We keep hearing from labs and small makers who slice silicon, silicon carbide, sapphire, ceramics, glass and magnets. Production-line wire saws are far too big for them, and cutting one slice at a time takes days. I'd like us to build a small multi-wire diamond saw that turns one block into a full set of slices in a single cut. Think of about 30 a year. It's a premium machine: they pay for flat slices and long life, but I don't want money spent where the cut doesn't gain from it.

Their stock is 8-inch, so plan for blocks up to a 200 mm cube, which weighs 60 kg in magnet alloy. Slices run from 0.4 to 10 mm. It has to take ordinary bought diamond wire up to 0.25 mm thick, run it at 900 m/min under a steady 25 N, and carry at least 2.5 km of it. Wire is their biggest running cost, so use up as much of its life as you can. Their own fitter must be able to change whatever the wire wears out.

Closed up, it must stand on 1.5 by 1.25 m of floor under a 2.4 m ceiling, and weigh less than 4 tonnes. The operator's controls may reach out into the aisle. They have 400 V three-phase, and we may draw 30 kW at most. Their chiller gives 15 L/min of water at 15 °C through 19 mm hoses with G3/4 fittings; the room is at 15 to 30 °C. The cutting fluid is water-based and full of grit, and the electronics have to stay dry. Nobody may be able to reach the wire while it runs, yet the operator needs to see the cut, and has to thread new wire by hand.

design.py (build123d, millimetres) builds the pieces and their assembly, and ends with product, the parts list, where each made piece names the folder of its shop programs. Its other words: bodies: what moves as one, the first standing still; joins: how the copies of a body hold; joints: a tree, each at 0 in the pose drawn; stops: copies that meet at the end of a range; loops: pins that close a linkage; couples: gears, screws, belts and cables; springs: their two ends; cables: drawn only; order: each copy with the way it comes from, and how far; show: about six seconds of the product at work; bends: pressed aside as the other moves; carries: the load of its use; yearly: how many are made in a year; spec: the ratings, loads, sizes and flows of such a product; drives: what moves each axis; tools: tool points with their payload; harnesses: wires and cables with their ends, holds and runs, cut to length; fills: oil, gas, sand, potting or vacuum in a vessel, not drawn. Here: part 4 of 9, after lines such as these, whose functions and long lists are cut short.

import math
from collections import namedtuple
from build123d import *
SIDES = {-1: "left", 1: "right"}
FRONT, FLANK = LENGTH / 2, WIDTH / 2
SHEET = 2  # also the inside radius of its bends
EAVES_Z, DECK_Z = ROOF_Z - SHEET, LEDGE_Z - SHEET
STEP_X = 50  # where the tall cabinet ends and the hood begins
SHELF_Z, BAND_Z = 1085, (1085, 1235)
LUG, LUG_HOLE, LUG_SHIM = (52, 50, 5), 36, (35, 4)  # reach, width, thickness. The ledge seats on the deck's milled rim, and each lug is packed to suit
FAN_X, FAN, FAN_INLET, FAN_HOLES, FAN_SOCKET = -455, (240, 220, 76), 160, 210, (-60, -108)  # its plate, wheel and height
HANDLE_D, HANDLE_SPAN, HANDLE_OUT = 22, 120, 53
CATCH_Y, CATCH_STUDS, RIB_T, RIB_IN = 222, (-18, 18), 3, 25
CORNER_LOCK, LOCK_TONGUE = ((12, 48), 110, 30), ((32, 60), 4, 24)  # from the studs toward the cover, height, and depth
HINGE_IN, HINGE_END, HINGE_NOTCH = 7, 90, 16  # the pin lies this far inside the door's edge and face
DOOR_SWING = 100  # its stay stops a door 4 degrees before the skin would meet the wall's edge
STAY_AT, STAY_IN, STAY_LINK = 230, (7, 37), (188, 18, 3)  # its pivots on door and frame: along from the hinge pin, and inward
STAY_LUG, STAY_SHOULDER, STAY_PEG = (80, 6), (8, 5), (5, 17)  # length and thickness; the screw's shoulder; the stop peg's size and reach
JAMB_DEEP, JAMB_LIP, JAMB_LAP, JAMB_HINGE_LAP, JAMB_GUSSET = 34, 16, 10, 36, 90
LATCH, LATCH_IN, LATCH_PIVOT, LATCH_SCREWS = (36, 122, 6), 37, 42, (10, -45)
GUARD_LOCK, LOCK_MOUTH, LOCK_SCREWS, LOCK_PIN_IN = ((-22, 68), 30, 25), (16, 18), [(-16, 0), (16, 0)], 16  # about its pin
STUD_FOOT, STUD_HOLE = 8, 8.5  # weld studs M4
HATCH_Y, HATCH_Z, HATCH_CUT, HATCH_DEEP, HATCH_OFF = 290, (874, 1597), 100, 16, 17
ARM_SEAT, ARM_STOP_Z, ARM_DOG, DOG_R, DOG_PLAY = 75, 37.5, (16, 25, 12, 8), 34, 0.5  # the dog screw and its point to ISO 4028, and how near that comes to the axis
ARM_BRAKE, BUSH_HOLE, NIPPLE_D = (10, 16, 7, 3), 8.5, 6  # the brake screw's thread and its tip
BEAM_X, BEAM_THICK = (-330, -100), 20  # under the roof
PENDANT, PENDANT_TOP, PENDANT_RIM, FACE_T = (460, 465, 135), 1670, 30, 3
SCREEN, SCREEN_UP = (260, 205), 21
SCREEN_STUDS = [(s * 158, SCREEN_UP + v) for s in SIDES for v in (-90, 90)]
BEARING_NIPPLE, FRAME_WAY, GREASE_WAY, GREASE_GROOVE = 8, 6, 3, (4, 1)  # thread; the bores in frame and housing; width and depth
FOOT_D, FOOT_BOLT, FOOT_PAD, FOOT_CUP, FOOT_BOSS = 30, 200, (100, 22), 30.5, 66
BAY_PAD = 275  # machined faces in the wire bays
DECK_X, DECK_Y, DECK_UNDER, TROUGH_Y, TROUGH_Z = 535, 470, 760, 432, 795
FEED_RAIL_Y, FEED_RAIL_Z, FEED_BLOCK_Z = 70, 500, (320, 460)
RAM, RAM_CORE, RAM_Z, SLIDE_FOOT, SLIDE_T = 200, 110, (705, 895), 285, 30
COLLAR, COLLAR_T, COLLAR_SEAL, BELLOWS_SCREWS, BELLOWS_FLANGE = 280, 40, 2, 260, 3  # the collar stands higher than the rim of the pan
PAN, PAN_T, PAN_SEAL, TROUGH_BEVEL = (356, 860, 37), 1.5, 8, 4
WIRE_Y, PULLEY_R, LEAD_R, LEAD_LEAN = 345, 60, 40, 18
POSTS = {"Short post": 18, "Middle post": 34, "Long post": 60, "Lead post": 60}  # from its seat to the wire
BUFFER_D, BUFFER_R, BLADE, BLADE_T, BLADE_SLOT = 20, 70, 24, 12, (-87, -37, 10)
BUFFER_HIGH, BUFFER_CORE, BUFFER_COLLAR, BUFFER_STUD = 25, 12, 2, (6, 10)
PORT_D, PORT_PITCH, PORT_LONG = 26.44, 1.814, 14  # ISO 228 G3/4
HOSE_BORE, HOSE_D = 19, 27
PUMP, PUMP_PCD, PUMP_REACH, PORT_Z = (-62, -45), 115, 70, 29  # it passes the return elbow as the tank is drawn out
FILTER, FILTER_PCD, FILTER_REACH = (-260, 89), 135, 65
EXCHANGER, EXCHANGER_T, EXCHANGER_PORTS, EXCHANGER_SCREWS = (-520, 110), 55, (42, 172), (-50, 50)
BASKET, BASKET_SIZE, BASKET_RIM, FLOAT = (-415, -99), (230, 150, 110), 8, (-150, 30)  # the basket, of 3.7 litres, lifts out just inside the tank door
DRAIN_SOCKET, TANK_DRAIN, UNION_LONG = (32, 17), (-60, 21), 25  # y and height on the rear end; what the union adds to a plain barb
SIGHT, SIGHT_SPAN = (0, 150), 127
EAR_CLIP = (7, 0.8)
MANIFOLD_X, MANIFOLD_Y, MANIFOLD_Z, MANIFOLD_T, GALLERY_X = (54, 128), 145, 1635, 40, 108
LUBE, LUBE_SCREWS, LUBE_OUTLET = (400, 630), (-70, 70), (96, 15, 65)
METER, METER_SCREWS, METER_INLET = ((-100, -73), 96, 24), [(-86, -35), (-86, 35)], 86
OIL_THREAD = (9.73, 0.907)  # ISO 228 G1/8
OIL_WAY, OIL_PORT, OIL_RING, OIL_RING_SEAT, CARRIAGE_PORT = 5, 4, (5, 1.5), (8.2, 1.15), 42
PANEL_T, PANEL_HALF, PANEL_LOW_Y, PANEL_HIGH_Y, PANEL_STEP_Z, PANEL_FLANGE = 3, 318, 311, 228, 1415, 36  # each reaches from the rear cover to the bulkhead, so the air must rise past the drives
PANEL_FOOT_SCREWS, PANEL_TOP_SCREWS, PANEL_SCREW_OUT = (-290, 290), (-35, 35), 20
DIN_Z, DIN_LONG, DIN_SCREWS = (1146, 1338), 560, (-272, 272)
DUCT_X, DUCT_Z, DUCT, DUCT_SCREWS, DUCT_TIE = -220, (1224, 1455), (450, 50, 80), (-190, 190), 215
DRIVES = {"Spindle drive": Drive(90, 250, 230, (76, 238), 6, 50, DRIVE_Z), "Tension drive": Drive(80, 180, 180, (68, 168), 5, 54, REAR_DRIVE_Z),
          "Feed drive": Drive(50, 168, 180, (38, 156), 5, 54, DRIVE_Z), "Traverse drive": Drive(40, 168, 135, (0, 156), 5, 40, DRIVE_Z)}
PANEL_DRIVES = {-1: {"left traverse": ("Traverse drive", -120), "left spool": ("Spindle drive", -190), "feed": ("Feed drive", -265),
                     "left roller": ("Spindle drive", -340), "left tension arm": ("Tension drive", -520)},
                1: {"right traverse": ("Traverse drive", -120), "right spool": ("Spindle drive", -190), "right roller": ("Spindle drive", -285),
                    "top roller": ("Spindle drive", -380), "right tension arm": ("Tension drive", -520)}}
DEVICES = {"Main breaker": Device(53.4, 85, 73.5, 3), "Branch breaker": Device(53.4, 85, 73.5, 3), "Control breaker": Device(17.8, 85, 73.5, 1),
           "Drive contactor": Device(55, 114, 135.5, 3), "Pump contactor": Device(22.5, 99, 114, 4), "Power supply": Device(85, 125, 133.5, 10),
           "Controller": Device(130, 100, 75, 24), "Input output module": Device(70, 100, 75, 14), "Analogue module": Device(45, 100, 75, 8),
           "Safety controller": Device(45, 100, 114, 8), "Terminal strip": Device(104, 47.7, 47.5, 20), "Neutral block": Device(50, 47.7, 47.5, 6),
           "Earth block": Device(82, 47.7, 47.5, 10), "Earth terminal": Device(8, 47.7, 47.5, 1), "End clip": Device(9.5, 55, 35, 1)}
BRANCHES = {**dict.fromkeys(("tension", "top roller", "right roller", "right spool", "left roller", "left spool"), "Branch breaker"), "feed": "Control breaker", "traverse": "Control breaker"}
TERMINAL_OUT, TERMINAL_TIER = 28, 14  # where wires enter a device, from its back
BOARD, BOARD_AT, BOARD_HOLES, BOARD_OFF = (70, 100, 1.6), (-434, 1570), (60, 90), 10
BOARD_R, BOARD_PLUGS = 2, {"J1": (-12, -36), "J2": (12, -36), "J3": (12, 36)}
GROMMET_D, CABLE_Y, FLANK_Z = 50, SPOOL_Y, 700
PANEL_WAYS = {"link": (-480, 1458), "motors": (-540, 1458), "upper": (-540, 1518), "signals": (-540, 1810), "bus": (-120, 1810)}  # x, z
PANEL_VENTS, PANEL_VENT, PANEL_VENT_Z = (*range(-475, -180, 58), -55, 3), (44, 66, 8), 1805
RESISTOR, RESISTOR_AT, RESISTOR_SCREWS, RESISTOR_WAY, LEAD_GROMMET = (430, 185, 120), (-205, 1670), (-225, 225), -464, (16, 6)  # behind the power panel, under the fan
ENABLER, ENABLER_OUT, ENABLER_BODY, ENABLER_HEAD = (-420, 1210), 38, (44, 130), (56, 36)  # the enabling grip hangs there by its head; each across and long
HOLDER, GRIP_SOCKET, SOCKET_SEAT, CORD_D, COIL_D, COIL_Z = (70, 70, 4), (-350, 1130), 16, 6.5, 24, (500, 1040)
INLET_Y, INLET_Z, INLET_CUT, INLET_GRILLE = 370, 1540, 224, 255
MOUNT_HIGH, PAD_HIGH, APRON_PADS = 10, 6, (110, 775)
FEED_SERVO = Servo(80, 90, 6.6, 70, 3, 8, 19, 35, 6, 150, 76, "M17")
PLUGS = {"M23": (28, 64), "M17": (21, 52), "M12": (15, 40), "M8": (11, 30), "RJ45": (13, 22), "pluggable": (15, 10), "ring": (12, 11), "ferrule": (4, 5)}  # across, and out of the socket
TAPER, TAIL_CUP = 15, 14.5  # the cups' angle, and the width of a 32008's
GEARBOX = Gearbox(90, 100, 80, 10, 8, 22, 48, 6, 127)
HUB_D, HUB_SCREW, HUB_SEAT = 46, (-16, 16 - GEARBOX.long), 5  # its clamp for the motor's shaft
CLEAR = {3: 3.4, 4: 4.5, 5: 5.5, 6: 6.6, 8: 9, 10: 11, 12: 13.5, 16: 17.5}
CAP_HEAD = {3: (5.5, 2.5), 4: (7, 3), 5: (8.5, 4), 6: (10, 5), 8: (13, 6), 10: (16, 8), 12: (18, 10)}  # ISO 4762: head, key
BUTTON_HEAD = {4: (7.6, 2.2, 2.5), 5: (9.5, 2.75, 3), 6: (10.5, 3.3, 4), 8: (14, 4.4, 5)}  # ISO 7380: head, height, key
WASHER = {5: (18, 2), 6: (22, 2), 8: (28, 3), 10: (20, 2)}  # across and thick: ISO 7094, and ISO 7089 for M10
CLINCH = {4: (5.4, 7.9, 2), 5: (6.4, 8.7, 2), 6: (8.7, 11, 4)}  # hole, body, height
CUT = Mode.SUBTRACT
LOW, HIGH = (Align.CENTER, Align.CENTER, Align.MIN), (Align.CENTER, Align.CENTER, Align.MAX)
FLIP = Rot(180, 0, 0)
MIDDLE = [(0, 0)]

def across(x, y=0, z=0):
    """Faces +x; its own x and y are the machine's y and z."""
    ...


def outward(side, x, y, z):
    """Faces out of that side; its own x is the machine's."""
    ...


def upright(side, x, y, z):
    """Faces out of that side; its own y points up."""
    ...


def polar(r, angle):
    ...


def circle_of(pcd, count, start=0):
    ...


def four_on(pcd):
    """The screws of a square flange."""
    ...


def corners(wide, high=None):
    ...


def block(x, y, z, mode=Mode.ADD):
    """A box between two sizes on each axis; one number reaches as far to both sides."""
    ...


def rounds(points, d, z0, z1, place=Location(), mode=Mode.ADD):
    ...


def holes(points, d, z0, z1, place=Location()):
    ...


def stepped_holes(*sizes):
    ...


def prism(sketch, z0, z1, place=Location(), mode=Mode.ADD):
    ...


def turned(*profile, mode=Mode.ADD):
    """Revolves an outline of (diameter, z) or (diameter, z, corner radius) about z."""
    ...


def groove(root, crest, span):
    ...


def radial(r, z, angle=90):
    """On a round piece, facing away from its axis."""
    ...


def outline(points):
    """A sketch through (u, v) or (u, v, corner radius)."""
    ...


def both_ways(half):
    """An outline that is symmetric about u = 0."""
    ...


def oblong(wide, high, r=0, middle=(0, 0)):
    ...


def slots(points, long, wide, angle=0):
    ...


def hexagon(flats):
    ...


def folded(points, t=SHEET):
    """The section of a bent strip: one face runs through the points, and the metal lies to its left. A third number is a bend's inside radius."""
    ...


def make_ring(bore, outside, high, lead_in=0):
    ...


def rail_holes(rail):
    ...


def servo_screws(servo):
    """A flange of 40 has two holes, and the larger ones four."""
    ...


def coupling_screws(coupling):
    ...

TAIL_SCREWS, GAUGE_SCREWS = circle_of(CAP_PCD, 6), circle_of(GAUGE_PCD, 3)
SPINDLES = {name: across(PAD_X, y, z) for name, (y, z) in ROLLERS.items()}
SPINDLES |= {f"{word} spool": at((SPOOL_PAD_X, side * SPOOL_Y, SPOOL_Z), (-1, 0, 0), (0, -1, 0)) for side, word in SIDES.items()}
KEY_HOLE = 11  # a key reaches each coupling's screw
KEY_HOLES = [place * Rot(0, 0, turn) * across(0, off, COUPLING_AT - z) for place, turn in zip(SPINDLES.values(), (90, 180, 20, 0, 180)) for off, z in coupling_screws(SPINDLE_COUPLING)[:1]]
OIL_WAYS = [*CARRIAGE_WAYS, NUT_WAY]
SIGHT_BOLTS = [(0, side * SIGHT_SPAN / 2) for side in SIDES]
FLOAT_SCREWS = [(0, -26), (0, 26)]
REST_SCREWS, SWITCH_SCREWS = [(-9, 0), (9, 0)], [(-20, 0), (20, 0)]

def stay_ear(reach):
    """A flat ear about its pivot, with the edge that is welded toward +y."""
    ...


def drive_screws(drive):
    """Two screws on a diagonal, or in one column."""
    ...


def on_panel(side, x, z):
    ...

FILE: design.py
def panel_taps(side):
    """The places of its tapped holes, by their size."""
    points = {4: [], 5: [(u, z) for u in DIN_SCREWS for z in DIN_Z] + [on_panel(side, DUCT_X + u, z) for u in DUCT_SCREWS for z in DUCT_Z]}
    points[5].append(on_panel(side, DUCT_X - DUCT_TIE, DUCT_Z[1]))
    if side > 0:
        points[5] += [on_panel(side, RESISTOR_AT[0] + u, RESISTOR_AT[1]) for u in RESISTOR_SCREWS]
    for name, x in PANEL_DRIVES[side].values():
        points[DRIVES[name].hole - 1] += [on_panel(side, x - side * u, DRIVES[name].z + v) for u, v in drive_screws(DRIVES[name])]
    return points


def panel_key_way(side):
    """Where the key for a lower roller's coupling passes the panel, between the duct and the devices above it."""
    key = Plane(KEY_HOLES[list(SPINDLES).index(f"{SIDES[side]} roller")])
    point = key.origin + key.z_dir * ((side * (PANEL_LOW_Y - PANEL_T / 2) - key.origin.Y) / key.z_dir.Y)
    return on_panel(side, round(point.X), round(point.Z))


def make_panel(side):
    top, low, high = EAVES_Z - BEAM_THICK, PANEL_LOW_Y - PANEL_T, PANEL_HIGH_Y - PANEL_T
    with BuildPart() as panel:  # stepped in over the headstock
        prism(folded([(SHELF_Z, low + PANEL_FLANGE), (SHELF_Z, low), (PANEL_STEP_Z, low), (PANEL_STEP_Z, high), (top, high), (top, high + PANEL_FLANGE)], PANEL_T), -PANEL_HALF, PANEL_HALF, across(0))
        holes([(u, PANEL_LOW_Y + PANEL_SCREW_OUT) for u in PANEL_FOOT_SCREWS], CLEAR[6], SHELF_Z, SHELF_Z + PANEL_T, upright(1, 0, 0, 0))
        holes([(u, PANEL_HIGH_Y + PANEL_SCREW_OUT) for u in PANEL_TOP_SCREWS], CLEAR[6], top - PANEL_T, top, upright(1, 0, 0, 0))
        for d, points in panel_taps(side).items():
            holes(points, d, high, PANEL_LOW_Y)
        holes([on_panel(side, *way) for way in PANEL_WAYS.values()], GROMMET_D, high, PANEL_HIGH_Y)
        for x in PANEL_VENTS:  # the drives' air leaves to the fan
            prism(oblong(*PANEL_VENT, on_panel(side, x, PANEL_VENT_Z)), high, PANEL_HIGH_Y, mode=CUT)
        holes([panel_key_way(side)], KEY_HOLE + 5, low, PANEL_LOW_Y)
        if side < 0:
            holes(corners(*BOARD_HOLES), 4.2, high, PANEL_HIGH_Y, Pos(*on_panel(side, *BOARD_AT)))
        else:
            holes([on_panel(side, RESISTOR_WAY, RESISTOR_AT[1])], LEAD_GROMMET[0], high, PANEL_HIGH_Y)
    return panel.part


def make_control_panel():
    return make_panel(-1)


def make_power_panel():
    return make_panel(1)


def make_tension_board():
    """Amplifies both load cells to 0-10 V."""
    with BuildPart() as board:
        prism(oblong(*BOARD[:2], BOARD_R), 0, BOARD[2])
        holes(corners(*BOARD_HOLES), 3.2, 0, BOARD[2])
    return board.part


# ======== Bought parts

def shank(d, long):
    turned((0, 0), (d, 0), (d, 0.6 - long), (d - 1.2, -long), (0, -long))


def make_cap_screw(d, long):
    head, key = CAP_HEAD[d]
    with BuildPart() as screw:
        turned((0, 0), (head, 0), (head, 0.9 * d), (0.9 * head, d), (0, d))
        shank(d, long)
        prism(hexagon(key), 0.45 * d, d, mode=CUT)
    return screw.part


def make_button_screw(d, long):
    head, high, key = BUTTON_HEAD[d]
    with BuildPart() as screw:
        turned((0, 0), (head, 0), (head, 0.15 * high), (0.85 * head, 0.55 * high), (0.5 * head, high), (0, high))
        shank(d, long)
        prism(hexagon(key), 0.4 * high, high, mode=CUT)
    return screw.part


def make_washer_screw(d, long):
    """A cap screw with a captive washer, whose underside is z = 0."""
    outside, thick = WASHER[d]
    with BuildPart() as screw:
        add(Pos(0, 0, thick) * make_cap_screw(d, long))
        rounds(MIDDLE, outside, 0, thick)
    return screw.part


def make_thumb_screw():
    with BuildPart() as screw:  # DIN 464
        turned((0, 0), (12, 0), (12, 10, 2), (24, 10), (24, 14.5), (23, 15), (0, 15))
        shank(6, 10)
    return screw.part


def make_levelling_screw():
    with BuildPart() as screw:
        block(9.5, 9.5, (0, 16))
        shank(FOOT_D, FOOT_BOLT)
    return screw.part


def make_set_screw(d, long):
    with BuildPart() as screw:
        shank(d, long)
        prism(hexagon(d / 2), -d / 2, 0, mode=CUT)
    return screw.part


def make_brake_screw():
    d, long, tip, proud = ARM_BRAKE
    with BuildPart() as screw:
        add(make_set_screw(d, long))
        rounds(MIDDLE, tip, -long - proud, -long)
    return screw.part


def make_dog_screw():
    d, long, point, proud = ARM_DOG
    with BuildPart() as screw:
        add(make_set_screw(d, long - proud))
        rounds(MIDDLE, point, -long, proud - long)
    return screw.part


def make_grease_nipple(d):
    with BuildPart() as nipple:  # DIN 71412 A
        turned((0, -5.5), (d, -5.5), (d, 3), (4.5, 4.5), (4.5, 6), (6.5, 7.5), (6.5, 8.5), (4, 10.5), (0, 10.5))
        prism(hexagon(d + 1), 0, 3)
        holes(MIDDLE, 2, -5.5, 10.5)
    return nipple.part


def make_lug_shim():
    wide, thick = LUG_SHIM
    with BuildPart() as shim:
        prism(oblong(wide, wide, 3), 0, thick)
        holes(MIDDLE, CLEAR[8], 0, thick)
    return shim.part


def make_nut(d, flats, high, flange=0):
    with BuildPart() as nut:
        prism(hexagon(flats), 0, high)
        if flange:
            rounds(MIDDLE, flange, 0, 1)
        holes(MIDDLE, d, 0, high)
    return nut.part


def make_clinch_nut(d):
    hole, body, high = CLINCH[d]
    with BuildPart() as nut:
        turned((d, -0.9), (hole, -0.9), (hole, 0), (body, 0), (body, high), (d, high))
    return nut.part


def make_lock_nut(d, outside, high):
    with BuildPart() as nut:
        face = d + 0.55 * (outside - d)
        turned((d, 0), (face, 0), (outside, 1.5), (outside, high), (d, high))
        with PolarLocations(outside / 2, 4):
            Box(5, 6, high, align=LOW, mode=CUT)
    return nut.part


def make_nylon_lock_nut():
    with BuildPart() as nut:  # ISO 7040 M8
        add(make_nut(8, 13, 6.8))
        turned((8, 6.8), (12.2, 6.8), (10.4, 9.2), (8, 9.2))
    return nut.part


def make_weld_stud():
    with BuildPart() as stud:
        turned((0, 0), (STUD_FOOT, 0), (STUD_FOOT, 0.8), (4, 0.8), (4, 12), (0, 12))
    return stud.part


def make_pin(d, long):
    with BuildPart() as pin:
        Cylinder(d / 2, long, align=LOW)
        chamfer(pin.edges().filter_by(GeomType.CIRCLE), 0.2)
    return pin.part


def make_spring_pin(d, long):
    with BuildPart() as pin:
        add(make_ring(0.6 * d, d, long, 0.3))
        block(0.3, (0, d), (0, long), CUT)
    return pin.part


def make_o_ring(bore, cord):
    with BuildPart() as ring:
        Torus((bore + cord) / 2, cord / 2)
    return ring.part


def make_pulley_circlip():
    with BuildPart() as clip:
        rounds(MIDDLE, 29.4, 0, 1.2)
        holes([(0.6, 0)], 24.8, 0, 1.2)
        rounds([(11.6, 4.6), (11.6, -4.6)], 4.4, 0, 1.2)
        holes([(11.6, 4.6), (11.6, -4.6)], 2, 0, 1.2)
        block((0, 15), 2.8, (0, 1.2), CUT)
    return clip.part


def make_outer_ring(bearing):
    """Its thick back lies on z = 0."""
    mean, ball, wide = (bearing.bore + bearing.outside) / 2, bearing.ball, bearing.wide
    with BuildPart() as ring:
        turned((mean + 0.4 * ball, 0), (bearing.outside - 2, 0), (bearing.outside, 1), (bearing.outside, wide), (mean + ball, wide), (mean + ball, (wide - ball) / 2), (mean + 0.4 * ball, (wide - ball) / 2))
    return ring.part


def make_inner_ring(bearing):
    mean, ball, wide = (bearing.bore + bearing.outside) / 2, bearing.ball - 0.4, bearing.wide
    land, low, high = mean - 0.6 * ball, (wide - ball) / 2, (wide + ball) / 2
    with BuildPart() as ring:  # balls and cage are one collar
        turned((bearing.bore + 2, 0), (land, 0), (land, low), (mean + ball, low), (mean + ball, high), (land, high), (land, wide), (bearing.bore + 2, wide), (bearing.bore, wide - 1), (bearing.bore, 1))
    return ring.part


def raceway(bearing, z, way):
    """The diameter of a cup's track at a height; it widens upward (1) or downward (-1)."""
    return (bearing.bore + bearing.outside) / 2 + bearing.ball + way * (2 * z - bearing.wide) * math.tan(math.radians(TAPER))


def make_cup(bearing, wide, way):
    """The outer ring of a tapered roller bearing, from the middle of its pair."""
    with BuildPart() as ring:
        turned((raceway(bearing, 0, way), 0), (bearing.outside, 0), (bearing.outside, wide - 1), (bearing.outside - 2, wide), (raceway(bearing, wide, way), wide))
        groove(bearing.outside - 1, bearing.outside, (0, GREASE_WAY / 2))  # the spacer's grease groove and holes
        block(GREASE_WAY / 2, bearing.outside, (0, GREASE_WAY / 2), CUT)
    return ring.part


def make_cone(bearing, way):
    bore, wide, rib = bearing.bore, bearing.wide, bearing.bore + bearing.ball + 2
    with BuildPart() as ring:  # rollers and cage are one collar
        turned((bore + 2, 0), (rib, 0), (rib, 3), *[(raceway(bearing, z, way) - 0.2, z) for z in (3, wide - 3)], (rib, wide - 3), (rib, wide), (bore + 2, wide), (bore, wide - 1), (bore, 1))
    return ring.part


def make_lip_seal(bore, outside, wide):
    with BuildPart() as seal:
        turned((bore + 3, 0), (outside, 0), (outside, wide), (outside - 4, wide), (outside - 4, 2), (bore + 7, 2), (bore + 5, wide - 1), (bore, wide - 2), (bore, wide - 3))
    return seal.part


def servo_socket(servo):
    """Power, encoder and brake share one socket and one cable."""
    half = PLUGS[servo.plug][0] / 2 + 1
    return Pos(0, servo.square / 2 + half, 0.3 * servo.encoder - servo.long + half)


def make_servo_case(servo):
    body = 0.3 * servo.encoder - servo.long
    with BuildPart() as case:
        Box(servo.square, servo.square, -body, align=HIGH)
        chamfer(case.edges().filter_by(Axis.Z), 0.06 * servo.square)
        holes(four_on(servo.bolts), 2 * servo.hole, -servo.flange, body)
        with Locations((0, 0, -servo.flange)):
            with PolarLocations(servo.bolts / 2, 4, 45):  # room for the screws
                Box(servo.square, 2 * servo.hole, servo.long, align=(Align.MIN, Align.CENTER, Align.MAX), mode=CUT)
        rounds(MIDDLE, servo.encoder, body, -servo.long)
        rounds(MIDDLE, servo.spigot, 0, servo.spigot_high)
        holes(servo_screws(servo), servo.hole, -servo.flange, 0)
        with Locations(servo_socket(servo)):
            Box(*[PLUGS[servo.plug][0] + 2] * 3)  # the swivelling angle socket as a cube
        holes(MIDDLE, servo.shaft + 0.2, servo.spigot_high, -0.8 * servo.long)
    return case.part


def make_servo_shaft(servo):
    with BuildPart() as shaft:
        rounds(MIDDLE, servo.shaft, -0.75 * servo.long, servo.reach)
        chamfer(shaft.edges().group_by(Axis.Z)[-1], servo.shaft * 0.04)
        block(servo.key / 2, (0, servo.shaft / 2 + 0.4 * servo.key), (0.28 * servo.reach, 0.88 * servo.reach))
    return shaft.part


def clamp_cuts(point, d, seat, reach, z):
    """Slits a hub toward -y, and drills it for a screw across the slit."""
    block(0.5, (0, -reach), z, CUT)
    holes([point], d, -reach, 0, across(0))
    holes([point], CLEAR[d], 0, seat, across(0))
    holes([point], CAP_HEAD[d][0] + 0.8, seat, reach, across(0))


def make_coupling(sizes):
    """A bellows between two clamp hubs."""
    outside, long, hub, first, second = sizes[:5]
    wave = (long - 2 * hub) / 9
    folds = [(outside * (0.72 if k % 2 == 0 else 0.98), hub + wave * (k + step)) for k in range(9) for step in (0, 1)]
    with BuildPart() as coupling:
        turned((first[0], 0), (outside, 0), (outside, hub), *folds, (outside, long - hub), (outside, long), (second[0], long), (second[0], long - hub), (0.66 * outside, long - hub), (0.66 * outside, hub), (first[0], hub))
        for (bore, key), z, point in zip((first, second), ((0, hub), (long - hub, long)), coupling_screws(sizes)):
            if key:
                block(key / 2, (0, bore / 2 + 0.45 * key), z, CUT)
            clamp_cuts(point, sizes.screw, sizes.seat, outside / 2, z)
    return coupling.part


def rail_section(rail, play=0):
    w, n, h = rail.wide / 2 + play, rail.waist / 2 + play, rail.high
    return both_ways([(w, -play), (w, h * 0.45), (n, h * 0.58), (n, h * 0.68), (w, h * 0.8), (w, h * 0.95 + play), (w - h * 0.05, h + play)])


def make_rail(rail):
    with BuildPart() as bar:
        prism(rail_section(rail), -rail.long / 2, rail.long / 2, across(0))
        holes(rail_holes(rail), CLEAR[rail.screw], 0, rail.high)
        holes(rail_holes(rail), CAP_HEAD[rail.screw][0] + rail.screw / 8, rail.high - rail.sink, rail.high)
    return bar.part


def make_rail_block(rail, oil_port=None):
    with BuildPart() as carriage:
        block(rail.steel / 2, rail.block_wide / 2, (rail.gap, rail.top))
        block(rail.block_long / 2, 0.485 * rail.block_wide, (rail.gap, 0.95 * rail.top))  # end caps with wipers
        prism(rail_section(rail, 0.15), -rail.block_long, rail.block_long, across(0), CUT)
        holes(corners(rail.holes), rail.screw, rail.top - rail.deep, rail.top)
        if oil_port:
            rounds([(oil_port, 0)], 11, 0.9 * rail.top, rail.top)
            stepped_holes([(oil_port, 0)], Location(), rail.top, (OIL_RING_SEAT[0], rail.top - OIL_RING_SEAT[1]), (OIL_PORT, rail.high))
        else:
            for d, proud in ((3, (0, 3)), (4.5, (3, 5.5))):  # grease nipple
                rounds(MIDDLE, d, *proud, across(-rail.block_long / 2, 0, 0.8 * rail.top) * FLIP)
    return carriage.part


def make_ball_screw(screw):
    end = -screw.journal_long - screw.end_long
    with BuildPart() as spindle:
        turned((0, end), (screw.end - 1, end), (screw.end, end + 0.5), (screw.end, -screw.journal_long), (screw.journal, -screw.journal_long), (screw.journal, 0),
               (screw.d, 0), (screw.d, screw.thread - 1), (screw.d - 2, screw.thread), (0, screw.thread))
    return spindle.part


def make_ball_nut(screw, oil_port=None):
    with BuildPart() as nut:
        rounds(MIDDLE, screw.flange, -screw.flange_t, 0)
        block(screw.flange, screw.flats / 2, screw.flange_t, Mode.INTERSECT)
        rounds(MIDDLE, screw.nut, 0, screw.nut_long - screw.flange_t)
        holes(four_on(screw.pcd) + circle_of(screw.pcd, 2), CLEAR[screw.screw], -screw.flange_t, 0)
        holes(MIDDLE, screw.d + 0.4, -screw.flange_t, screw.nut_long)
        if oil_port:
            holes([(0, oil_port)], OIL_PORT, -screw.nut, 0, across(0))
        else:
            for d, proud in ((3, (-1, 3)), (4.5, (3, 5.5))):  # grease nipple
                rounds(MIDDLE, d, *proud, radial(screw.flange / 2, -screw.flange_t / 2, 180))
    return nut.part


def make_support_housing(support):
    seat = -2 - support.seat
    with BuildPart() as housing:
        rounds(MIDDLE, support.flange, seat - support.flange_t, seat)
        block(support.square / 2, support.square / 2, 100, Mode.INTERSECT)
        holes(four_on(support.pcd), CLEAR[support.screw], seat - support.flange_t, seat)
        rounds(MIDDLE, support.pilot, seat, -2)
        holes(MIDDLE, 1.4 * support.bore + 3.1, -100, 0)
    return housing.part


def make_support_inner(support):
    outside = 1.4 * support.bore + 3
    with BuildPart() as inner:
        turned((support.bore, 0), (outside, 0), (outside, -support.inner), (support.bore, -support.inner))
    return inner.part


def make_gearbox_housing():
    half, back = GEARBOX.square / 2, -GEARBOX.long
    with BuildPart() as housing:
        block(half, half, (-GEARBOX.flange, 0))
        block(half, half, (back, back + 21))
        chamfer(housing.edges().filter_by(Axis.Z), 4.5)
        rounds(MIDDLE, GEARBOX.bolts - 13.2, back, 0)
        rounds(MIDDLE, GEARBOX.spigot, 0, GEARBOX.spigot_high)
        holes(four_on(GEARBOX.bolts), CLEAR[6], -GEARBOX.flange, 0)
        holes(MIDDLE, FEED_SERVO.spigot, back, back + 7)
        holes(MIDDLE, HUB_D + 0.2, back, back + 43)
        holes([HUB_SCREW], 9.4, 0, half, across(0))  # reaches the clamp's screw
        holes(four_on(FEED_SERVO.bolts), 6, back, back + 13)
        holes(MIDDLE, GEARBOX.shaft + 0.2, back, GEARBOX.spigot_high)
    return housing.part


def make_gearbox_shaft():
    with BuildPart() as shaft:
        rounds(MIDDLE, GEARBOX.shaft, 43 - GEARBOX.long, GEARBOX.reach)
        block(GEARBOX.key / 2, (0, GEARBOX.shaft / 2 + 2.1), (16, 44))
    return shaft.part


def make_gearbox_hub():
    back = 8 - GEARBOX.long
    with BuildPart() as hub:
        rounds(MIDDLE, HUB_D, back, back + 34.7)
        holes(MIDDLE, FEED_SERVO.shaft, back, back + 33)
        block(FEED_SERVO.key / 2, (0, FEED_SERVO.shaft / 2 + 2.8), (back, back + 33), CUT)
        clamp_cuts(HUB_SCREW, 5, HUB_SEAT, HUB_D / 2, (back, back + 35))
    return hub.part


BELLOWS_Z = TROUGH_Z + PAN_T + COLLAR_T + COLLAR_SEAL + BELLOWS_FLANGE
BELLOWS_HIGH = RAM_Z[1] - 2 * BELLOWS_FLANGE - BELLOWS_Z


def make_bellows():
    folds = 12
    with BuildPart() as bellows:
        for less, mode in ((0, Mode.ADD), (8, CUT)):
            loft([Pos(0, 0, BELLOWS_HIGH * k / (2 * folds)) * oblong(*[(RAM + 46, RAM + 16)[k % 2] - less] * 2) for k in range(2 * folds + 1)], ruled=True, mode=mode)
    return bellows.part


def make_bellows_flange(thick, hole, points):
    with BuildPart() as flange:
        prism(oblong(COLLAR, COLLAR, 10), 0, thick)
        block(RAM / 2 + 12, RAM / 2 + 12, (0, thick), CUT)
        holes(points, hole, 0, thick)
    return flange.part


def make_load_cell():
    high = WIRE_Y - BAY_PAD - POSTS["Middle post"]
    with BuildPart() as cell:
        turned((0, 0), (76, 0), (76, 8), (48, 8), (48, high - 4), (26, high - 4), (26, high), (0, high))
        holes(GAUGE_SCREWS, CLEAR[6], 0, 8)
        holes(MIDDLE, 8, high - 15, high)
        rounds([(0, 20)], 12, -36, -20, across(0))  # M12 socket
    return cell.part


def make_buffer(d, high, *stud):
    with BuildPart() as buffer:
        rounds(MIDDLE, d, 0, high)
        shank(*stud)
    return buffer.part


def make_arm_buffer():
    """The tension arm strikes it from the side: a steel pin on a collar carries the sleeve that takes the blow."""
    with BuildPart() as pin:
        turned((0, 0), (BUFFER_D - 1, 0), (BUFFER_D - 1, BUFFER_COLLAR), (BUFFER_D, BUFFER_COLLAR), (BUFFER_D, BUFFER_HIGH - 1),
               (BUFFER_CORE, BUFFER_HIGH - 1), (BUFFER_CORE, BUFFER_HIGH), (0, BUFFER_HIGH))
        shank(*BUFFER_STUD)
        prism(hexagon(5), BUFFER_HIGH - 4, BUFFER_HIGH, mode=CUT)
    return pin.part


def make_barrel_sensor(d, flats, nose, tail):
    """Its fixed nut bears on z = 0, and its nose points to -z."""
    with BuildPart() as sensor:
        rounds(MIDDLE, d, -nose, tail)
        prism(hexagon(flats), 0, 4)
    return sensor.part


def make_hatch_switch():
    with BuildPart() as switch:
        prism(oblong(54, 22, 2), 0, 8)
        holes(SWITCH_SCREWS, 4, 0, 6.5)
        rounds(MIDDLE, 8, -12, 0)  # M8 socket
    return switch.part


LOCK_SOCKET = across(GUARD_LOCK[0][1] + 10, 0, GUARD_LOCK[2] / 2)


def make_guard_lock():
    """A spring shuts its bolt behind the pin's head, and a solenoid draws it. Its contacts close only while the pin is locked in."""
    ends, wide, high = GUARD_LOCK
    with BuildPart() as lock:
        prism(oblong(ends[1] - ends[0], wide, 3, (sum(ends) / 2, 0)), 0, high)
        rounds(MIDDLE, 12, -10, 0, LOCK_SOCKET)
        holes(MIDDLE, LOCK_MOUTH[0], 0, LOCK_MOUTH[1])
        holes(LOCK_SCREWS, 4, 0, 8)
    return lock.part


def make_lock_pin(gap):
    """It reaches from the guard's inner face across the gap and into the lock."""
    tip = gap + LOCK_PIN_IN
    with BuildPart() as pin:
        turned((0, 0), (14, 0), (14, 3), (8, 5), (8, tip - 11), (5, tip - 10), (5, tip - 6), (8, tip - 6), (8, tip - 4), (3, tip), (0, tip))
    return pin.part


def make_hinge_fixed_leaf():
    """Concealed hinge: the pin runs along y, the door lies toward +x and the outside is +z."""
    under = HINGE_IN - SHEET
    with BuildPart() as leaf:
        prism(outline([(0, 0), (4, 0), (4, -15, 3), (-31, -15), (-31, under), (-13, under), (-13, -10.5, 12), (0, -10.5)]), -5, 5, upright(-1, 0, 0, 0))
        block((-31, -13), 20, (0, under))
        rounds(MIDDLE, 9, -5, 5, upright(-1, 0, 0, 0))
        holes(MIDDLE, 5, -20, 20, upright(-1, 0, 0, 0))
    return leaf.part


def make_hinge_pin():
    with BuildPart() as pin:
        turned((0, -20), (4, -20), (5, -19), (5, 20.1), (8, 20.1), (8, 21.5), (0, 21.5))
    return pin.part


def make_hinge_door_leaf():
    under = HINGE_IN - SHEET
    with BuildPart() as leaf:
        block((0, 22), 20, (0, under))
        rounds(MIDDLE, 9, -20, 20, upright(-1, 0, 0, 0))
        block((-5, 6), 5.1, 6, CUT)
        holes(MIDDLE, 5.1, -20, 20, upright(-1, 0, 0, 0))
    return leaf.part


def stay_rivet():
    under = -STAY_LINK[2] - 0.2
    turned((0, 0), (6, 0), (6, under), (10, under), (10, under - 1.5), (0, under - 1.5))


def make_stay_foot():
    """A folding stay lies level. Its foot and outer link stand on z = 0, and its inner link hangs under them on their rivets."""
    with BuildPart() as foot:
        prism(stay_ear(HINGE_IN + STAY_IN[0] - SHEET), 0, STAY_LINK[2])
        stay_rivet()
    return foot.part


def make_stay_inner_link():
    long, wide, thick = STAY_LINK
    with BuildPart() as link:
        prism(slots([(long / 2, 0)], long + wide, wide), -thick - 0.1, -0.1)
        holes([(0, 0), (long, 0)], 6.1, -2 * thick, 0)
    return link.part


def make_stay_outer_link(hand):
    """Its peg meets the inner link short of the dead centre, so the stay folds again by itself."""
    (long, wide, thick), (shoulder, high), (peg, reach) = STAY_LINK, STAY_SHOULDER, STAY_PEG
    span = Vector(STAY_AT, -STAY_IN[0]).rotate(Axis.Z, DOOR_SWING) - Vector(STAY_AT, -STAY_IN[1])
    angle = hand * math.degrees(2 * math.asin(span.length / 2 / long) + math.asin((wide + peg) / 2 / reach))
    with BuildPart() as link:
        prism(slots([(long / 2, 0)], long + wide, wide), 0, thick)
        prism(slots([polar(reach / 2, angle)], reach + 3 * peg, 3 * peg, angle), 0, thick)
        rounds([polar(reach, angle)], peg, -thick, 0)
        stay_rivet()
        rounds([(long, 0)], shoulder + 5, 0, high - 0.1)
        holes([(long, 0)], shoulder + 0.2, 0, high)
    return link.part


def make_stay_screw():
    shoulder, high = STAY_SHOULDER
    with BuildPart() as screw:
        turned((0, -5.6), (13, -5.6), (13, -0.1), (shoulder, -0.1), (shoulder, high), (6, high), (6, high + STAY_LUG[1]), (0, high + STAY_LUG[1]))
        prism(hexagon(4), -5.6, -2.3, mode=CUT)
    return screw.part


def quarter_turn(hand=1):
    """The room in which a spindle's lug turns through 90 degrees."""
    return outline([(hand * u, v) for u, v in ((-2, 2), (-2, -8.5), (3, -8.5), (8.5, -3), (8.5, 2))])


def make_latch_body(hand):
    """About its spindle, on the door's face."""
    wide, high, thick = LATCH
    with BuildPart() as body:
        prism(oblong(wide, high, 4, (0, -LATCH_PIVOT)), 0, thick)
        chamfer(body.edges().group_by(Axis.Z)[-1], 1.5)
        rounds(MIDDLE, 22, 0.1 - JAMB_DEEP, 0)
        holes(MIDDLE, 10.1, -JAMB_DEEP, thick)
        prism(quarter_turn(hand), -20, -14, mode=CUT)
        holes([(0, v - LATCH_PIVOT) for v in LATCH_SCREWS], 4, 0, 4.8)
    return body.part


def make_latch_lever():
    thick = LATCH[2] + 0.1
    with BuildPart() as lever:
        prism(oblong(26, 110, 4, (0, -LATCH_PIVOT)), thick, thick + 5)
        rounds([(0, -80)], 18, thick + 5, thick + 9)  # lock barrel
        rounds(MIDDLE, 10, -JAMB_DEEP, thick)
        block(2, (0, -7.5), (-19, -15))
        block(3.5, 3.5, (-JAMB_DEEP - 5, -JAMB_DEEP))
    return lever.part


def make_latch_cam():
    with BuildPart() as cam:
        prism(both_ways([(4, 0), (15, -4.2), (15, -5)]), -31, 31, across(0, 0, -JAMB_DEEP))  # its ramps draw the door onto the seal
        block(3.5, 3.5, (-JAMB_DEEP - 5, -JAMB_DEEP), CUT)
    return cam.part


def make_handle():
    half = HANDLE_SPAN / 2
    with BuildPart() as handle:
        with BuildLine():
            FilletPolyline((0, -half, 0), (0, -half, HANDLE_OUT), (0, half, HANDLE_OUT), (0, half, 0), radius=20)
        with BuildSketch(Plane.XY):
            with Locations((0, -half)):
                Circle(HANDLE_D / 2)
        sweep()
        holes([(0, -half), (0, half)], 8, 0, 16)
    return handle.part


CORNER_SOCKET = across(CORNER_LOCK[0][0] - 10, 0, 19) * FLIP


def make_corner_lock():
    """On the apron's inner face, reaching behind the corner cover. Its magnets hold the cover shut; a spring drops its bolt through the cover's tongue, and a solenoid draws it."""
    (ends, high, deep), (tongue, thick, reach) = CORNER_LOCK, LOCK_TONGUE
    with BuildPart() as lock:
        block((-10, ends[0]), 26, (0, 5))
        block(ends, high / 2, (0, deep))
        block((tongue[0] - 3, ends[1]), thick, (0, reach + 2), CUT)
        rounds(MIDDLE, 12, -10, 0, CORNER_SOCKET)
        holes([(0, v) for v in CATCH_STUDS], STUD_HOLE, 0, 5)
    return lock.part


def make_lock_tongue():
    ((near, far), thick, reach), flat = LOCK_TONGUE, upright(-1, 0, 0, 0)
    with BuildPart() as tongue:
        prism(outline([(near, 0), (far, 0), (far, reach, 8), (near, reach, 8)]), -thick / 2, thick / 2, flat)
        holes([(near + 9, reach - 9)], 9, -thick / 2, thick / 2, flat)
    return tongue.part


def make_catch_socket():
    with BuildPart() as socket:
        turned((7, -6.5), (9.2, -9), (9.2, -14), (0, -14), (0, -16), (11, -16), (13.2, -13), (13.2, -SHEET), (12, -SHEET), (12, 0), (17, 0), (17, 4), (7, 4))
    return socket.part


def make_catch_stud():
    top = HATCH_OFF - SHEET
    with BuildPart() as stud:
        turned((0, -13), (5, -13), (9, -10.5), (9, -9), (6.9, -6.5), (6.9, 4), (10, 4), (10, top), (0, top))
    return stud.part


def make_screen_case():
    with BuildPart() as case:
        block(168, 110, (-3, 0))
        block(148, 110, (-50, 0))
        holes([(u, v - SCREEN_UP) for u, v in SCREEN_STUDS], STUD_HOLE, -3, 0)
    return case.part


def make_screen_glass():
    with BuildPart() as glass:
        Box(*SCREEN, 3, align=LOW)
    return glass.part


def make_button_body():
    with BuildPart() as body:
        turned((0, -20), (22, -20), (22, 0), (29, 0), (29, 4), (26, 7), (23, 7), (23, 2), (0, 2))
    return body.part


def make_contact_block():
    """With the ring nut that holds the button in the panel."""
    with BuildPart() as contacts:
        rounds(MIDDLE, 28, -20, -3)
        block(20, 15, (-52, -20))
        holes(MIDDLE, 22, -22, -3)
    return contacts.part


def make_button_cap():
    with BuildPart() as cap:
        turned((0, 2), (22.6, 2), (22.6, 10), (20, 11), (0, 11))
    return cap.part


def make_stop_head():
    with BuildPart() as head:
        turned((0, 2), (22.6, 2), (22.6, 14), (40, 16), (40, 23), (34, 27), (0, 28))
    return head.part


def make_selector_barrel():
    with BuildPart() as barrel:
        add(make_button_cap())
        block(1, 4, (4, 11), CUT)  # for the key, which comes out at "run"
    return barrel.part


def make_enabling_grip():
    """Its trigger enables only while it is held half way. The jog button lies under the thumb, and the stop button on top."""
    (d, long), (head, high) = ENABLER_BODY, ENABLER_HEAD
    with BuildPart() as grip:
        turned((0, -long), (18, -long), (20, 20 - long), (d, 28 - long, 6), (d, 0), (head, 0), (head, high, 8),
               *[(size, high + z) for size, z in ((16, 0), (16, 8), (30, 10), (30, 16), (24, 19), (0, 20))])
        prism(slots([(0, -50)], 70, 20, 90), d / 2 - 5, d / 2, upright(1, 0, 0, 0), CUT)
        prism(slots([(0, -50)], 66, 16, 90), 0, d / 2 - 2, upright(1, 0, 0, 0))
        rounds(MIDDLE, 14, 0, head / 2 + 3, radial(0, high / 2, 180))
        holes(MIDDLE, CORD_D, -long, 15 - long)
    return grip.part


def make_grip_cord():
    """It hangs in one loop from the grip, and its angled plug is screwed into the rear band's socket."""
    (y, z), (plug_y, plug_z), x, (low, high) = ENABLER, GRIP_SOCKET, -FRONT - ENABLER_OUT, COIL_Z
    loop, r = [(x, y, low), (x, plug_y, low)], 30
    with BuildPart() as cord:  # the coil as a plain sleeve
        for d, points in ((CORD_D, [(x, y, z - ENABLER_BODY[1] + 15), *loop, (x, plug_y, plug_z)]), (COIL_D, [(x, y, high), *loop, (x, plug_y, high)])):
            with BuildLine():
                FilletPolyline(*points, radius=r)
            with BuildSketch(Plane(points[0])):
                Circle(d / 2)
            sweep()
        for d, start in ((12, 0), (15, 8)):
            rounds(MIDDLE, d, start, ENABLER_OUT + 8, behind(*GRIP_SOCKET))
    return cord.part


def make_grip_socket():
    with BuildPart() as socket:
        turned((0, -10), (15, -10), (15, -3), (SOCKET_SEAT + 0.05, -2), (SOCKET_SEAT + 0.05, 0), (20, 0), (20, 4), (17, 8), (0, 8))
        holes(MIDDLE, 12, -1, 8)
    return socket.part


def make_pendant_pillar():
    long = PENDANT[2] - 2 * SHEET - 3
    with BuildPart() as pillar:
        prism(hexagon(12), 0, long)
        holes(MIDDLE, 4, 0, 12)
        holes(MIDDLE, 4, long - 12, long)
    return pillar.part


def make_drive(drive):
    """Supply, DC link, motor and control wires go to screw terminals below, and the bus is plugged in above."""
    high = drive.high / 2 - 2.5 * drive.hole
    with BuildPart() as unit:
        block(drive.wide / 2, drive.high / 2, (0, 3))
        block(drive.wide / 2, high, (0, drive.deep - 2))
        with Locations((0, 0, 5)):
            with GridLocations(drive.wide / 8, 1, 7, 1):
                Box(drive.wide / 14, drive.high, drive.sink - 9, align=LOW, mode=CUT)  # air ways between the fins
        block(0.4 * drive.wide, (0.68 * high, 0.92 * high), (drive.deep - 2, drive.deep))  # display and keys
        block(8, (0.4 * high, 0.4 * high + 8), (drive.deep - 10, drive.deep), CUT)  # service socket
        holes(drive_screws(drive), drive.hole, 0, 3)
    return unit.part


RESISTOR_LEADS, THERMOSTAT_LEADS = (across(-RESISTOR[0] / 2, v, 30) * FLIP for v in (0, -25))

def make_braking_resistor():
    """Its cage stands off the panel on two feet, and air rises through it past two wound tubes."""
    long, wide, high = RESISTOR
    with BuildPart() as resistor:
        block(long / 2, wide / 2, (15, high))
        block(long / 2 - 2, wide / 2 - 1, (16, high - 1), CUT)
        prism(slots([(20 * k, (15 + high) / 2) for k in range(-10, 11)], high - 35, 10, 90), -wide / 2, wide / 2, upright(1, 0, 0, 0), CUT)  # its perforations as slots
        rounds([(side * wide / 4, (15 + high) / 2) for side in SIDES], 65, -long / 2, long / 2, across(0))
        holes([(side * wide / 4, (15 + high) / 2) for side in SIDES], 50, -long / 2, long / 2, across(0))
        for side, u in zip(SIDES, RESISTOR_SCREWS):
            block((side * (long / 2 - 2), side * long / 2), wide / 2, (0, high))
            block((side * long / 2, u + side * 8), wide / 2, (0, 3))
        holes([(u, 0) for u in RESISTOR_SCREWS], CLEAR[5], 0, 3)
    return resistor.part


def make_din_rail():
    with BuildPart() as rail:  # IEC 60715, 35 x 7.5
        prism(both_ways([(13.5, 0), (13.5, 6.5), (17.5, 6.5), (17.5, 7.5), (12.5, 7.5), (12.5, 1)]), -DIN_LONG / 2, DIN_LONG / 2, across(0))
        holes([(u, 0) for u in DIN_SCREWS], CLEAR[5], 0, 1)
    return rail.part


def comb_pins(count, top, mode=Mode.ADD):
    with Locations((0, top - 5, TERMINAL_OUT - 15)):
        with GridLocations(DEVICES["Control breaker"].wide, 1, count, 1):
            Box(5, 10, 1.5, mode=mode)


def make_device(device, comb=False):
    """Its lips take the rail's flanges, whose face lies at z = 5.5."""
    half, shoulder, pitch = device.wide / 2, device.deep - min(24, device.high / 5), device.wide / device.ways
    with BuildPart() as unit:
        block(half, device.high / 2, (0, shoulder))
        block(half, device.high / 2 - 16, (0, device.deep))
        block(half, 16, (0, 5.5), CUT)
        block(half, 17.5, (4.5, 5.5), CUT)
        with Locations((0, 0, shoulder)):
            with GridLocations(pitch, device.high - 16, device.ways, 2):
                Box(min(7, 0.6 * pitch), 7, 5, align=HIGH, mode=CUT)  # terminals
        if comb:
            comb_pins(device.ways, device.high / 2, CUT)
    return unit.part


BUSBAR_LONG = sum(DEVICES[piece].wide for piece in BRANCHES.values())


def make_busbar():
    """Its pins are pushed into the breakers' spring terminals, behind their wire entries."""
    with BuildPart() as bar:
        block(BUSBAR_LONG / 2, (0, 14), (TERMINAL_OUT - 22, TERMINAL_OUT - 8))
        comb_pins(sum(DEVICES[piece].ways for piece in BRANCHES.values()), 0)
    return bar.part


def make_cable_duct():
    long, wide, deep = DUCT
    with BuildPart() as duct:
        block(long / 2, wide / 2, (0, deep))
        block(long / 2, wide / 2 - 2, (2, deep), CUT)
        with Locations((0, 0, 10)):
            with GridLocations(25, 1, long // 25, 1):
                Box(14, wide, deep, align=LOW, mode=CUT)
        for side in SIDES:  # for the lid's barbs
            block(long / 2, (side * wide / 2, side * (wide / 2 - 0.7)), (deep - 5, deep - 3), CUT)
        holes([(u, 0) for u in (-DUCT_TIE, *DUCT_SCREWS, DUCT_TIE)], CLEAR[5], 0, 2)
    return duct.part


def make_duct_lid():
    long, wide, _ = DUCT
    with BuildPart() as lid:
        prism(both_ways([(wide / 2 + 1.5, 1.5), (wide / 2 + 1.5, -5), (wide / 2, -5), (wide / 2 - 0.6, -3), (wide / 2, -3), (wide / 2, 0)]), -long / 2, long / 2, across(0))
    return lid.part


def tie_saddle(high):
    block(6, 9, (0, high))
    block(3, 9, (high - 4.5, high - 2), CUT)


def make_tie_mount():
    with BuildPart() as mount:
        block(8, 11, (0, 4))
        tie_saddle(MOUNT_HIGH)
        rounds(MIDDLE, 5, -8, 0)
    return mount.part


def make_tie_pad():
    with BuildPart() as pad:
        block(14, 14, (0, 1.5))
        tie_saddle(PAD_HIGH)
    return pad.part


def make_earth_stud(screwed=0):
    """The ring terminals lie between its foot and its nut."""
    with BuildPart() as stud:
        prism(hexagon(13), 0, 4)
        rounds(MIDDLE, 6, -screwed, 16)
        prism(hexagon(10), 8, 13)
    return stud.part


def make_fan():
    """It stands on the roof, draws from below and blows out all round through its guard."""
    plate, wheel, high = FAN
    with BuildPart() as fan:
        prism(oblong(plate, plate, 8), 0, 2)
        turned((wheel + 10, 0), (wheel + 14, 0), (wheel + 14, high), (0, high), (0, 30), (90, 30), (90, high - 8), (wheel, high - 8), (wheel, high - 6), (90, high - 6), (90, high - 2), (wheel + 10, high - 2))
        with BuildPart(mode=CUT):  # the guard's gaps of 8, between four posts
            for z in range(4, high - 10, 10):
                turned((wheel + 8, z), (wheel + 16, z), (wheel + 16, z + 8), (wheel + 8, z + 8))
            block(plate, 4, (0, high), CUT)
            block(4, plate, (0, high), CUT)
        with Locations((0, 0, 8)):
            with PolarLocations(86, 7):
                Box(2, 60, high - 15, rotation=(0, 0, 35), align=LOW)
        rounds(corners(FAN_HOLES), 10, 0, 10)
        rounds([FAN_SOCKET], 12, -8, 0)
        holes(MIDDLE, FAN_INLET, 0, 2)
        holes(corners(FAN_HOLES), 4, 0, 10)
    return fan.part


def make_inlet_filter():
    with BuildPart() as inlet:
        prism(oblong(INLET_GRILLE, INLET_GRILLE, 6), 0, 6)
        block(INLET_CUT / 2, INLET_CUT / 2, (-24, 0))
        block(INLET_CUT / 2 + 0.6, 20, (-8, -SHEET))  # snap lugs
        prism(slots([(0, 18 * k) for k in range(-5, 6)], INLET_CUT - 12, 13), -4, 6, mode=CUT)
    return inlet.part


def make_grommet(thick, hole=GROMMET_D, bore=GROMMET_D - 8):
    """The smaller lip is pushed through the hole."""
    lip, barb = hole + 6, round(1.1 * hole)
    with BuildPart() as grommet:
        turned((bore, -thick - 3), (hole - 1, -thick - 3), (barb, -thick), (hole, -thick), (hole, 0), (lip, 0), (lip, 3), (bore, 3))
    return grommet.part


def make_gland(bore):
    with BuildPart() as gland:
        prism(hexagon(36), 0, 6)
        turned((0, -11), (32, -11), (32, 8), (35, 8), (35, 24), (27, 31), (0, 31))
        holes(MIDDLE, bore, -11, 31)
    return gland.part


def make_isolator_body():
    """Behind the sheet, whose outer face is z = 0; its threaded neck takes the front plate."""
    with BuildPart() as body:
        block(30, 36, (-72, -SHEET))
        rounds(MIDDLE, 22, -SHEET, 6)
        holes(MIDDLE, 10.1, -30, 6)
        prism(quarter_turn(), -20, -14, mode=CUT)
    return body.part


def make_isolator_plate():
    with BuildPart() as plate:
        prism(oblong(66, 66, 6), 0, 6)
        holes(MIDDLE, 22, 0, 6)
    return plate.part


def make_isolator_spindle():
    with BuildPart() as spindle:
        rounds(MIDDLE, 10, -29.9, 6.1)
        block(2, (0, -7.5), (-19.9, -14.1))
        block(3, 3, (6.1, 16))
    return spindle.part


def make_isolator_knob():
    with BuildPart() as knob:
        rounds(MIDDLE, 50, 6.1, 12)
        prism(slots(MIDDLE, 56, 14), 12, 28)
        block(3, 3, (6.1, 16), CUT)
    return knob.part


LUBE_PORT, LUBE_SOCKET, METER_PORT = outward(1, *LUBE_OUTLET), across(97, 70, 13), across(METER[0][1], METER_INLET, -METER[2] / 2)


def make_metering_block():
    with BuildPart() as meter:  # its five metering pistons are left out
        block(*METER[:2], (-METER[2], 0))
        holes(METER_SCREWS, CLEAR[5], -METER[2], 0)
        stepped_holes([way[:2] for way in OIL_WAYS], Location(), 0, (OIL_RING_SEAT[0], -OIL_RING_SEAT[1]), (OIL_PORT, -METER[2] / 2))
        stepped_holes(MIDDLE, METER_PORT, 0, (OIL_THREAD[0], -8), (OIL_PORT, -22))
        holes([(METER[0][0] + 5, -METER[2] / 2)], OIL_WAY, -METER_INLET - 4, METER_INLET + 4, upright(-1, 0, 0, 0))
        holes([(side * FEED_RAIL_Y, -METER[2] / 2) for side in (-1, 0, 1)], OIL_WAY + 1, METER[0][0] + 4, METER[0][1] - 4, across(0))
    return meter.part


def make_oil_fitting():
    with BuildPart() as fitting:
        prism(hexagon(13), 0, 5)
        turned((0, -6), (OIL_THREAD[0], -6), (OIL_THREAD[0], 0), (11.8, 0), (11.8, 16.5), (8, 16.5), (8, 17.6), (10, 17.6), (10, 19), (0, 19))
        stepped_holes(MIDDLE, Location(), 19, (6.2, 2), (4.5, -6))
    return fitting.part


def make_lube_pump():
    with BuildPart() as pump:
        block(85, (-10, 112), (0, 3))
        prism(oblong(215, 120, 15, (0, 65)), -138, 0, upright(1, 0, 0, 0))  # reservoir
        block(85, (0, 85), (3, 115))
        rounds(MIDDLE, 16, -LUBE_OUTLET[1], 0, LUBE_PORT)
        rounds(MIDDLE, 12, -12, 0, LUBE_SOCKET)
        stepped_holes(MIDDLE, LUBE_PORT, 0, (OIL_THREAD[0], -8), (OIL_PORT, -LUBE_OUTLET[1]))
        holes([(u, 100) for u in LUBE_SCREWS], CLEAR[6], 0, 3)
    return pump.part


def port(place, long):
    """A boss that ends on the place, tapped G3/4."""
    rounds(MIDDLE, PORT_D + 9, -long, 0, place)
    holes(MIDDLE, PORT_D, -PORT_LONG - 1, 0, place)
    holes(MIDDLE, HOSE_BORE, -long, 0, place)


PUMP_PORT, PUMP_SOCKET = across(PUMP_REACH, 0, PORT_Z), Pos(0, -80, 183)
FILTER_PORTS = [outward(-1, 0, FILTER_REACH, PORT_Z), across(-FILTER_REACH, 0, PORT_Z + EXCHANGER_PORTS[1]) * FLIP]
EXCHANGER_STUBS = [across(way * (EXCHANGER_T / 2 + 20), -way * EXCHANGER_PORTS[0] / 2, PORT_Z + z) * Rot(90 - 90 * way, 0, 0) for way in (1, -1) for z in (EXCHANGER_PORTS[1], 0)]


def make_coolant_pump():
    with BuildPart() as pump:
        turned((0, -220), (96, -220), (96, -180), (50, -180), (50, 0), (130, 0), (130, 10), (72, 10), (72, 58), (122, 58), (122, 192), (106, 200), (0, 200))
        block(32, (-97, -53), (97, 161))  # terminal box
        rounds(MIDDLE, 19, -22, 0, PUMP_SOCKET)
        port(PUMP_PORT, PUMP_REACH)
        holes(MIDDLE, 30, -220, PORT_Z + 12)
        holes(four_on(PUMP_PCD), 7, 0, 10)
    return pump.part


def make_coolant_filter():
    """Its screen stops the flakes that would block a jet, and passes the fine swarf."""
    with BuildPart() as housing:
        turned((0, 0), (152, 0), (152, 6), (100, 6), (100, 228), (112, 228), (112, 250), (14, 250), (14, 254), (40, 254), (40, 268), (0, 268))
        for place in FILTER_PORTS:
            port(place, 25)
        holes(MIDDLE, 94, 6, 240)
        holes(four_on(FILTER_PCD), CLEAR[6], 0, 6)
    return housing.part


def make_heat_exchanger():
    with BuildPart() as exchanger:
        prism(oblong(76, 206, 14, (0, PORT_Z + EXCHANGER_PORTS[1] / 2)), -EXCHANGER_T / 2, EXCHANGER_T / 2, across(0))
        block(EXCHANGER_T / 2, 24, (0, 14))
        block(EXCHANGER_T / 2, 60, (0, 4))
        for place in EXCHANGER_STUBS:
            port(place, 30)
        for side in SIDES:  # each circuit's channels as one
            block(EXCHANGER_T / 2 - 5, (side * 4, side * 32), (PORT_Z - 10, PORT_Z + EXCHANGER_PORTS[1] + 10), CUT)
        holes([(0, y) for y in EXCHANGER_SCREWS], CLEAR[6], 0, 4)
    return exchanger.part


def make_chip_basket():
    long, wide, deep = BASKET_SIZE
    with BuildPart() as basket:
        prism(oblong(long, wide, 10), -deep, 0)
        prism(oblong(long + 2 * BASKET_RIM, wide + 2 * BASKET_RIM, 10 + BASKET_RIM), 0, 1)
        prism(oblong(long - 2, wide - 2, 9), 1 - deep, 1, mode=CUT)
        prism(slots([(25 * k, 0) for k in range(-4, 5)], wide - 30, 15, 90), -deep, 1 - deep, mode=CUT)  # the mesh over these is left out
    return basket.part


def make_ear_clip(d):
    wide, thick = EAR_CLIP
    with BuildPart() as clip:
        rounds(MIDDLE, d + 2 * thick, -wide / 2, wide / 2)
        block((0, d / 2 + 4), 4, wide / 2)
        holes(MIDDLE, d, -wide / 2, wide / 2)
        block((d / 2 + thick, d / 2 + 4 - thick), 4 - thick, wide / 2, CUT)
    return clip.part


def make_sight_gauge():
    with BuildPart() as gauge:
        prism(slots(MIDDLE, SIGHT_SPAN + 32, 35, 90), 0, 22)
        rounds(SIGHT_BOLTS, 10, -21, 0)
        holes(SIGHT_BOLTS, 4, -21, 6)
        prism(slots(MIDDLE, SIGHT_SPAN + 16, 16, 90), 4, 16, mode=CUT)
    return gauge.part


def make_float_switch():
    with BuildPart() as switch:
        prism(slots(MIDDLE, 70, 38, 90), 0, 4)
        turned((0, -200), (8, -200), (8, -194), (28, -194), (28, -166), (8, -166), (8, 4), (22, 4), (22, 20), (12, 20), (12, 32), (0, 32))
        holes(FLOAT_SCREWS, CLEAR[6], 0, 4)
    return switch.part


def make_hose_clip():
    high = GALLERY_X - STEP_X + SHEET
    with BuildPart() as clip:
        rounds(MIDDLE, 12, 0, high)
        rounds([(0, high)], HOSE_D + 6, -8, 8, upright(-1, 0, 0, 0))
        block(HOSE_D / 2 + 12, 8, (high - 4, high + 4))
        holes([(0, high)], HOSE_D, -8, 8, upright(-1, 0, 0, 0))
        holes(MIDDLE, 6, 0, 14)
    return clip.part


def make_hose_barb(more=0):
    with BuildPart() as barb:
        prism(hexagon(32), 0, 10)
        turned((0, -PORT_LONG), (PORT_D, -PORT_LONG), (PORT_D, 0), (HOSE_BORE, 10), *[(d, z + more) for z in (29, 35) for d in (HOSE_BORE, HOSE_BORE + 1.5)],
               (HOSE_BORE, 41 + more), (HOSE_BORE - 2, 44 + more), (0, 44 + more))
        if more:
            turned((0, 10), (30, 10), (30, 14), (40, 14, 1), (40, 10 + more, 2), (0, 10 + more))
        holes(MIDDLE, 15, -PORT_LONG, 44 + more)
    return barb.part


def make_hose_union():
    """Its nut is undone by hand, and the supply hose comes off the tank with its clip on."""
    return make_hose_barb(UNION_LONG)


def inline_body():
    """Male G3/4 below z = 0, female at z = 60."""
    prism(hexagon(34), 0, 60)
    rounds(MIDDLE, PORT_D, -PORT_LONG, 0)
    holes(MIDDLE, PORT_D, 59 - PORT_LONG, 60)


FLOW_SOCKET = across(27, 40, 26)
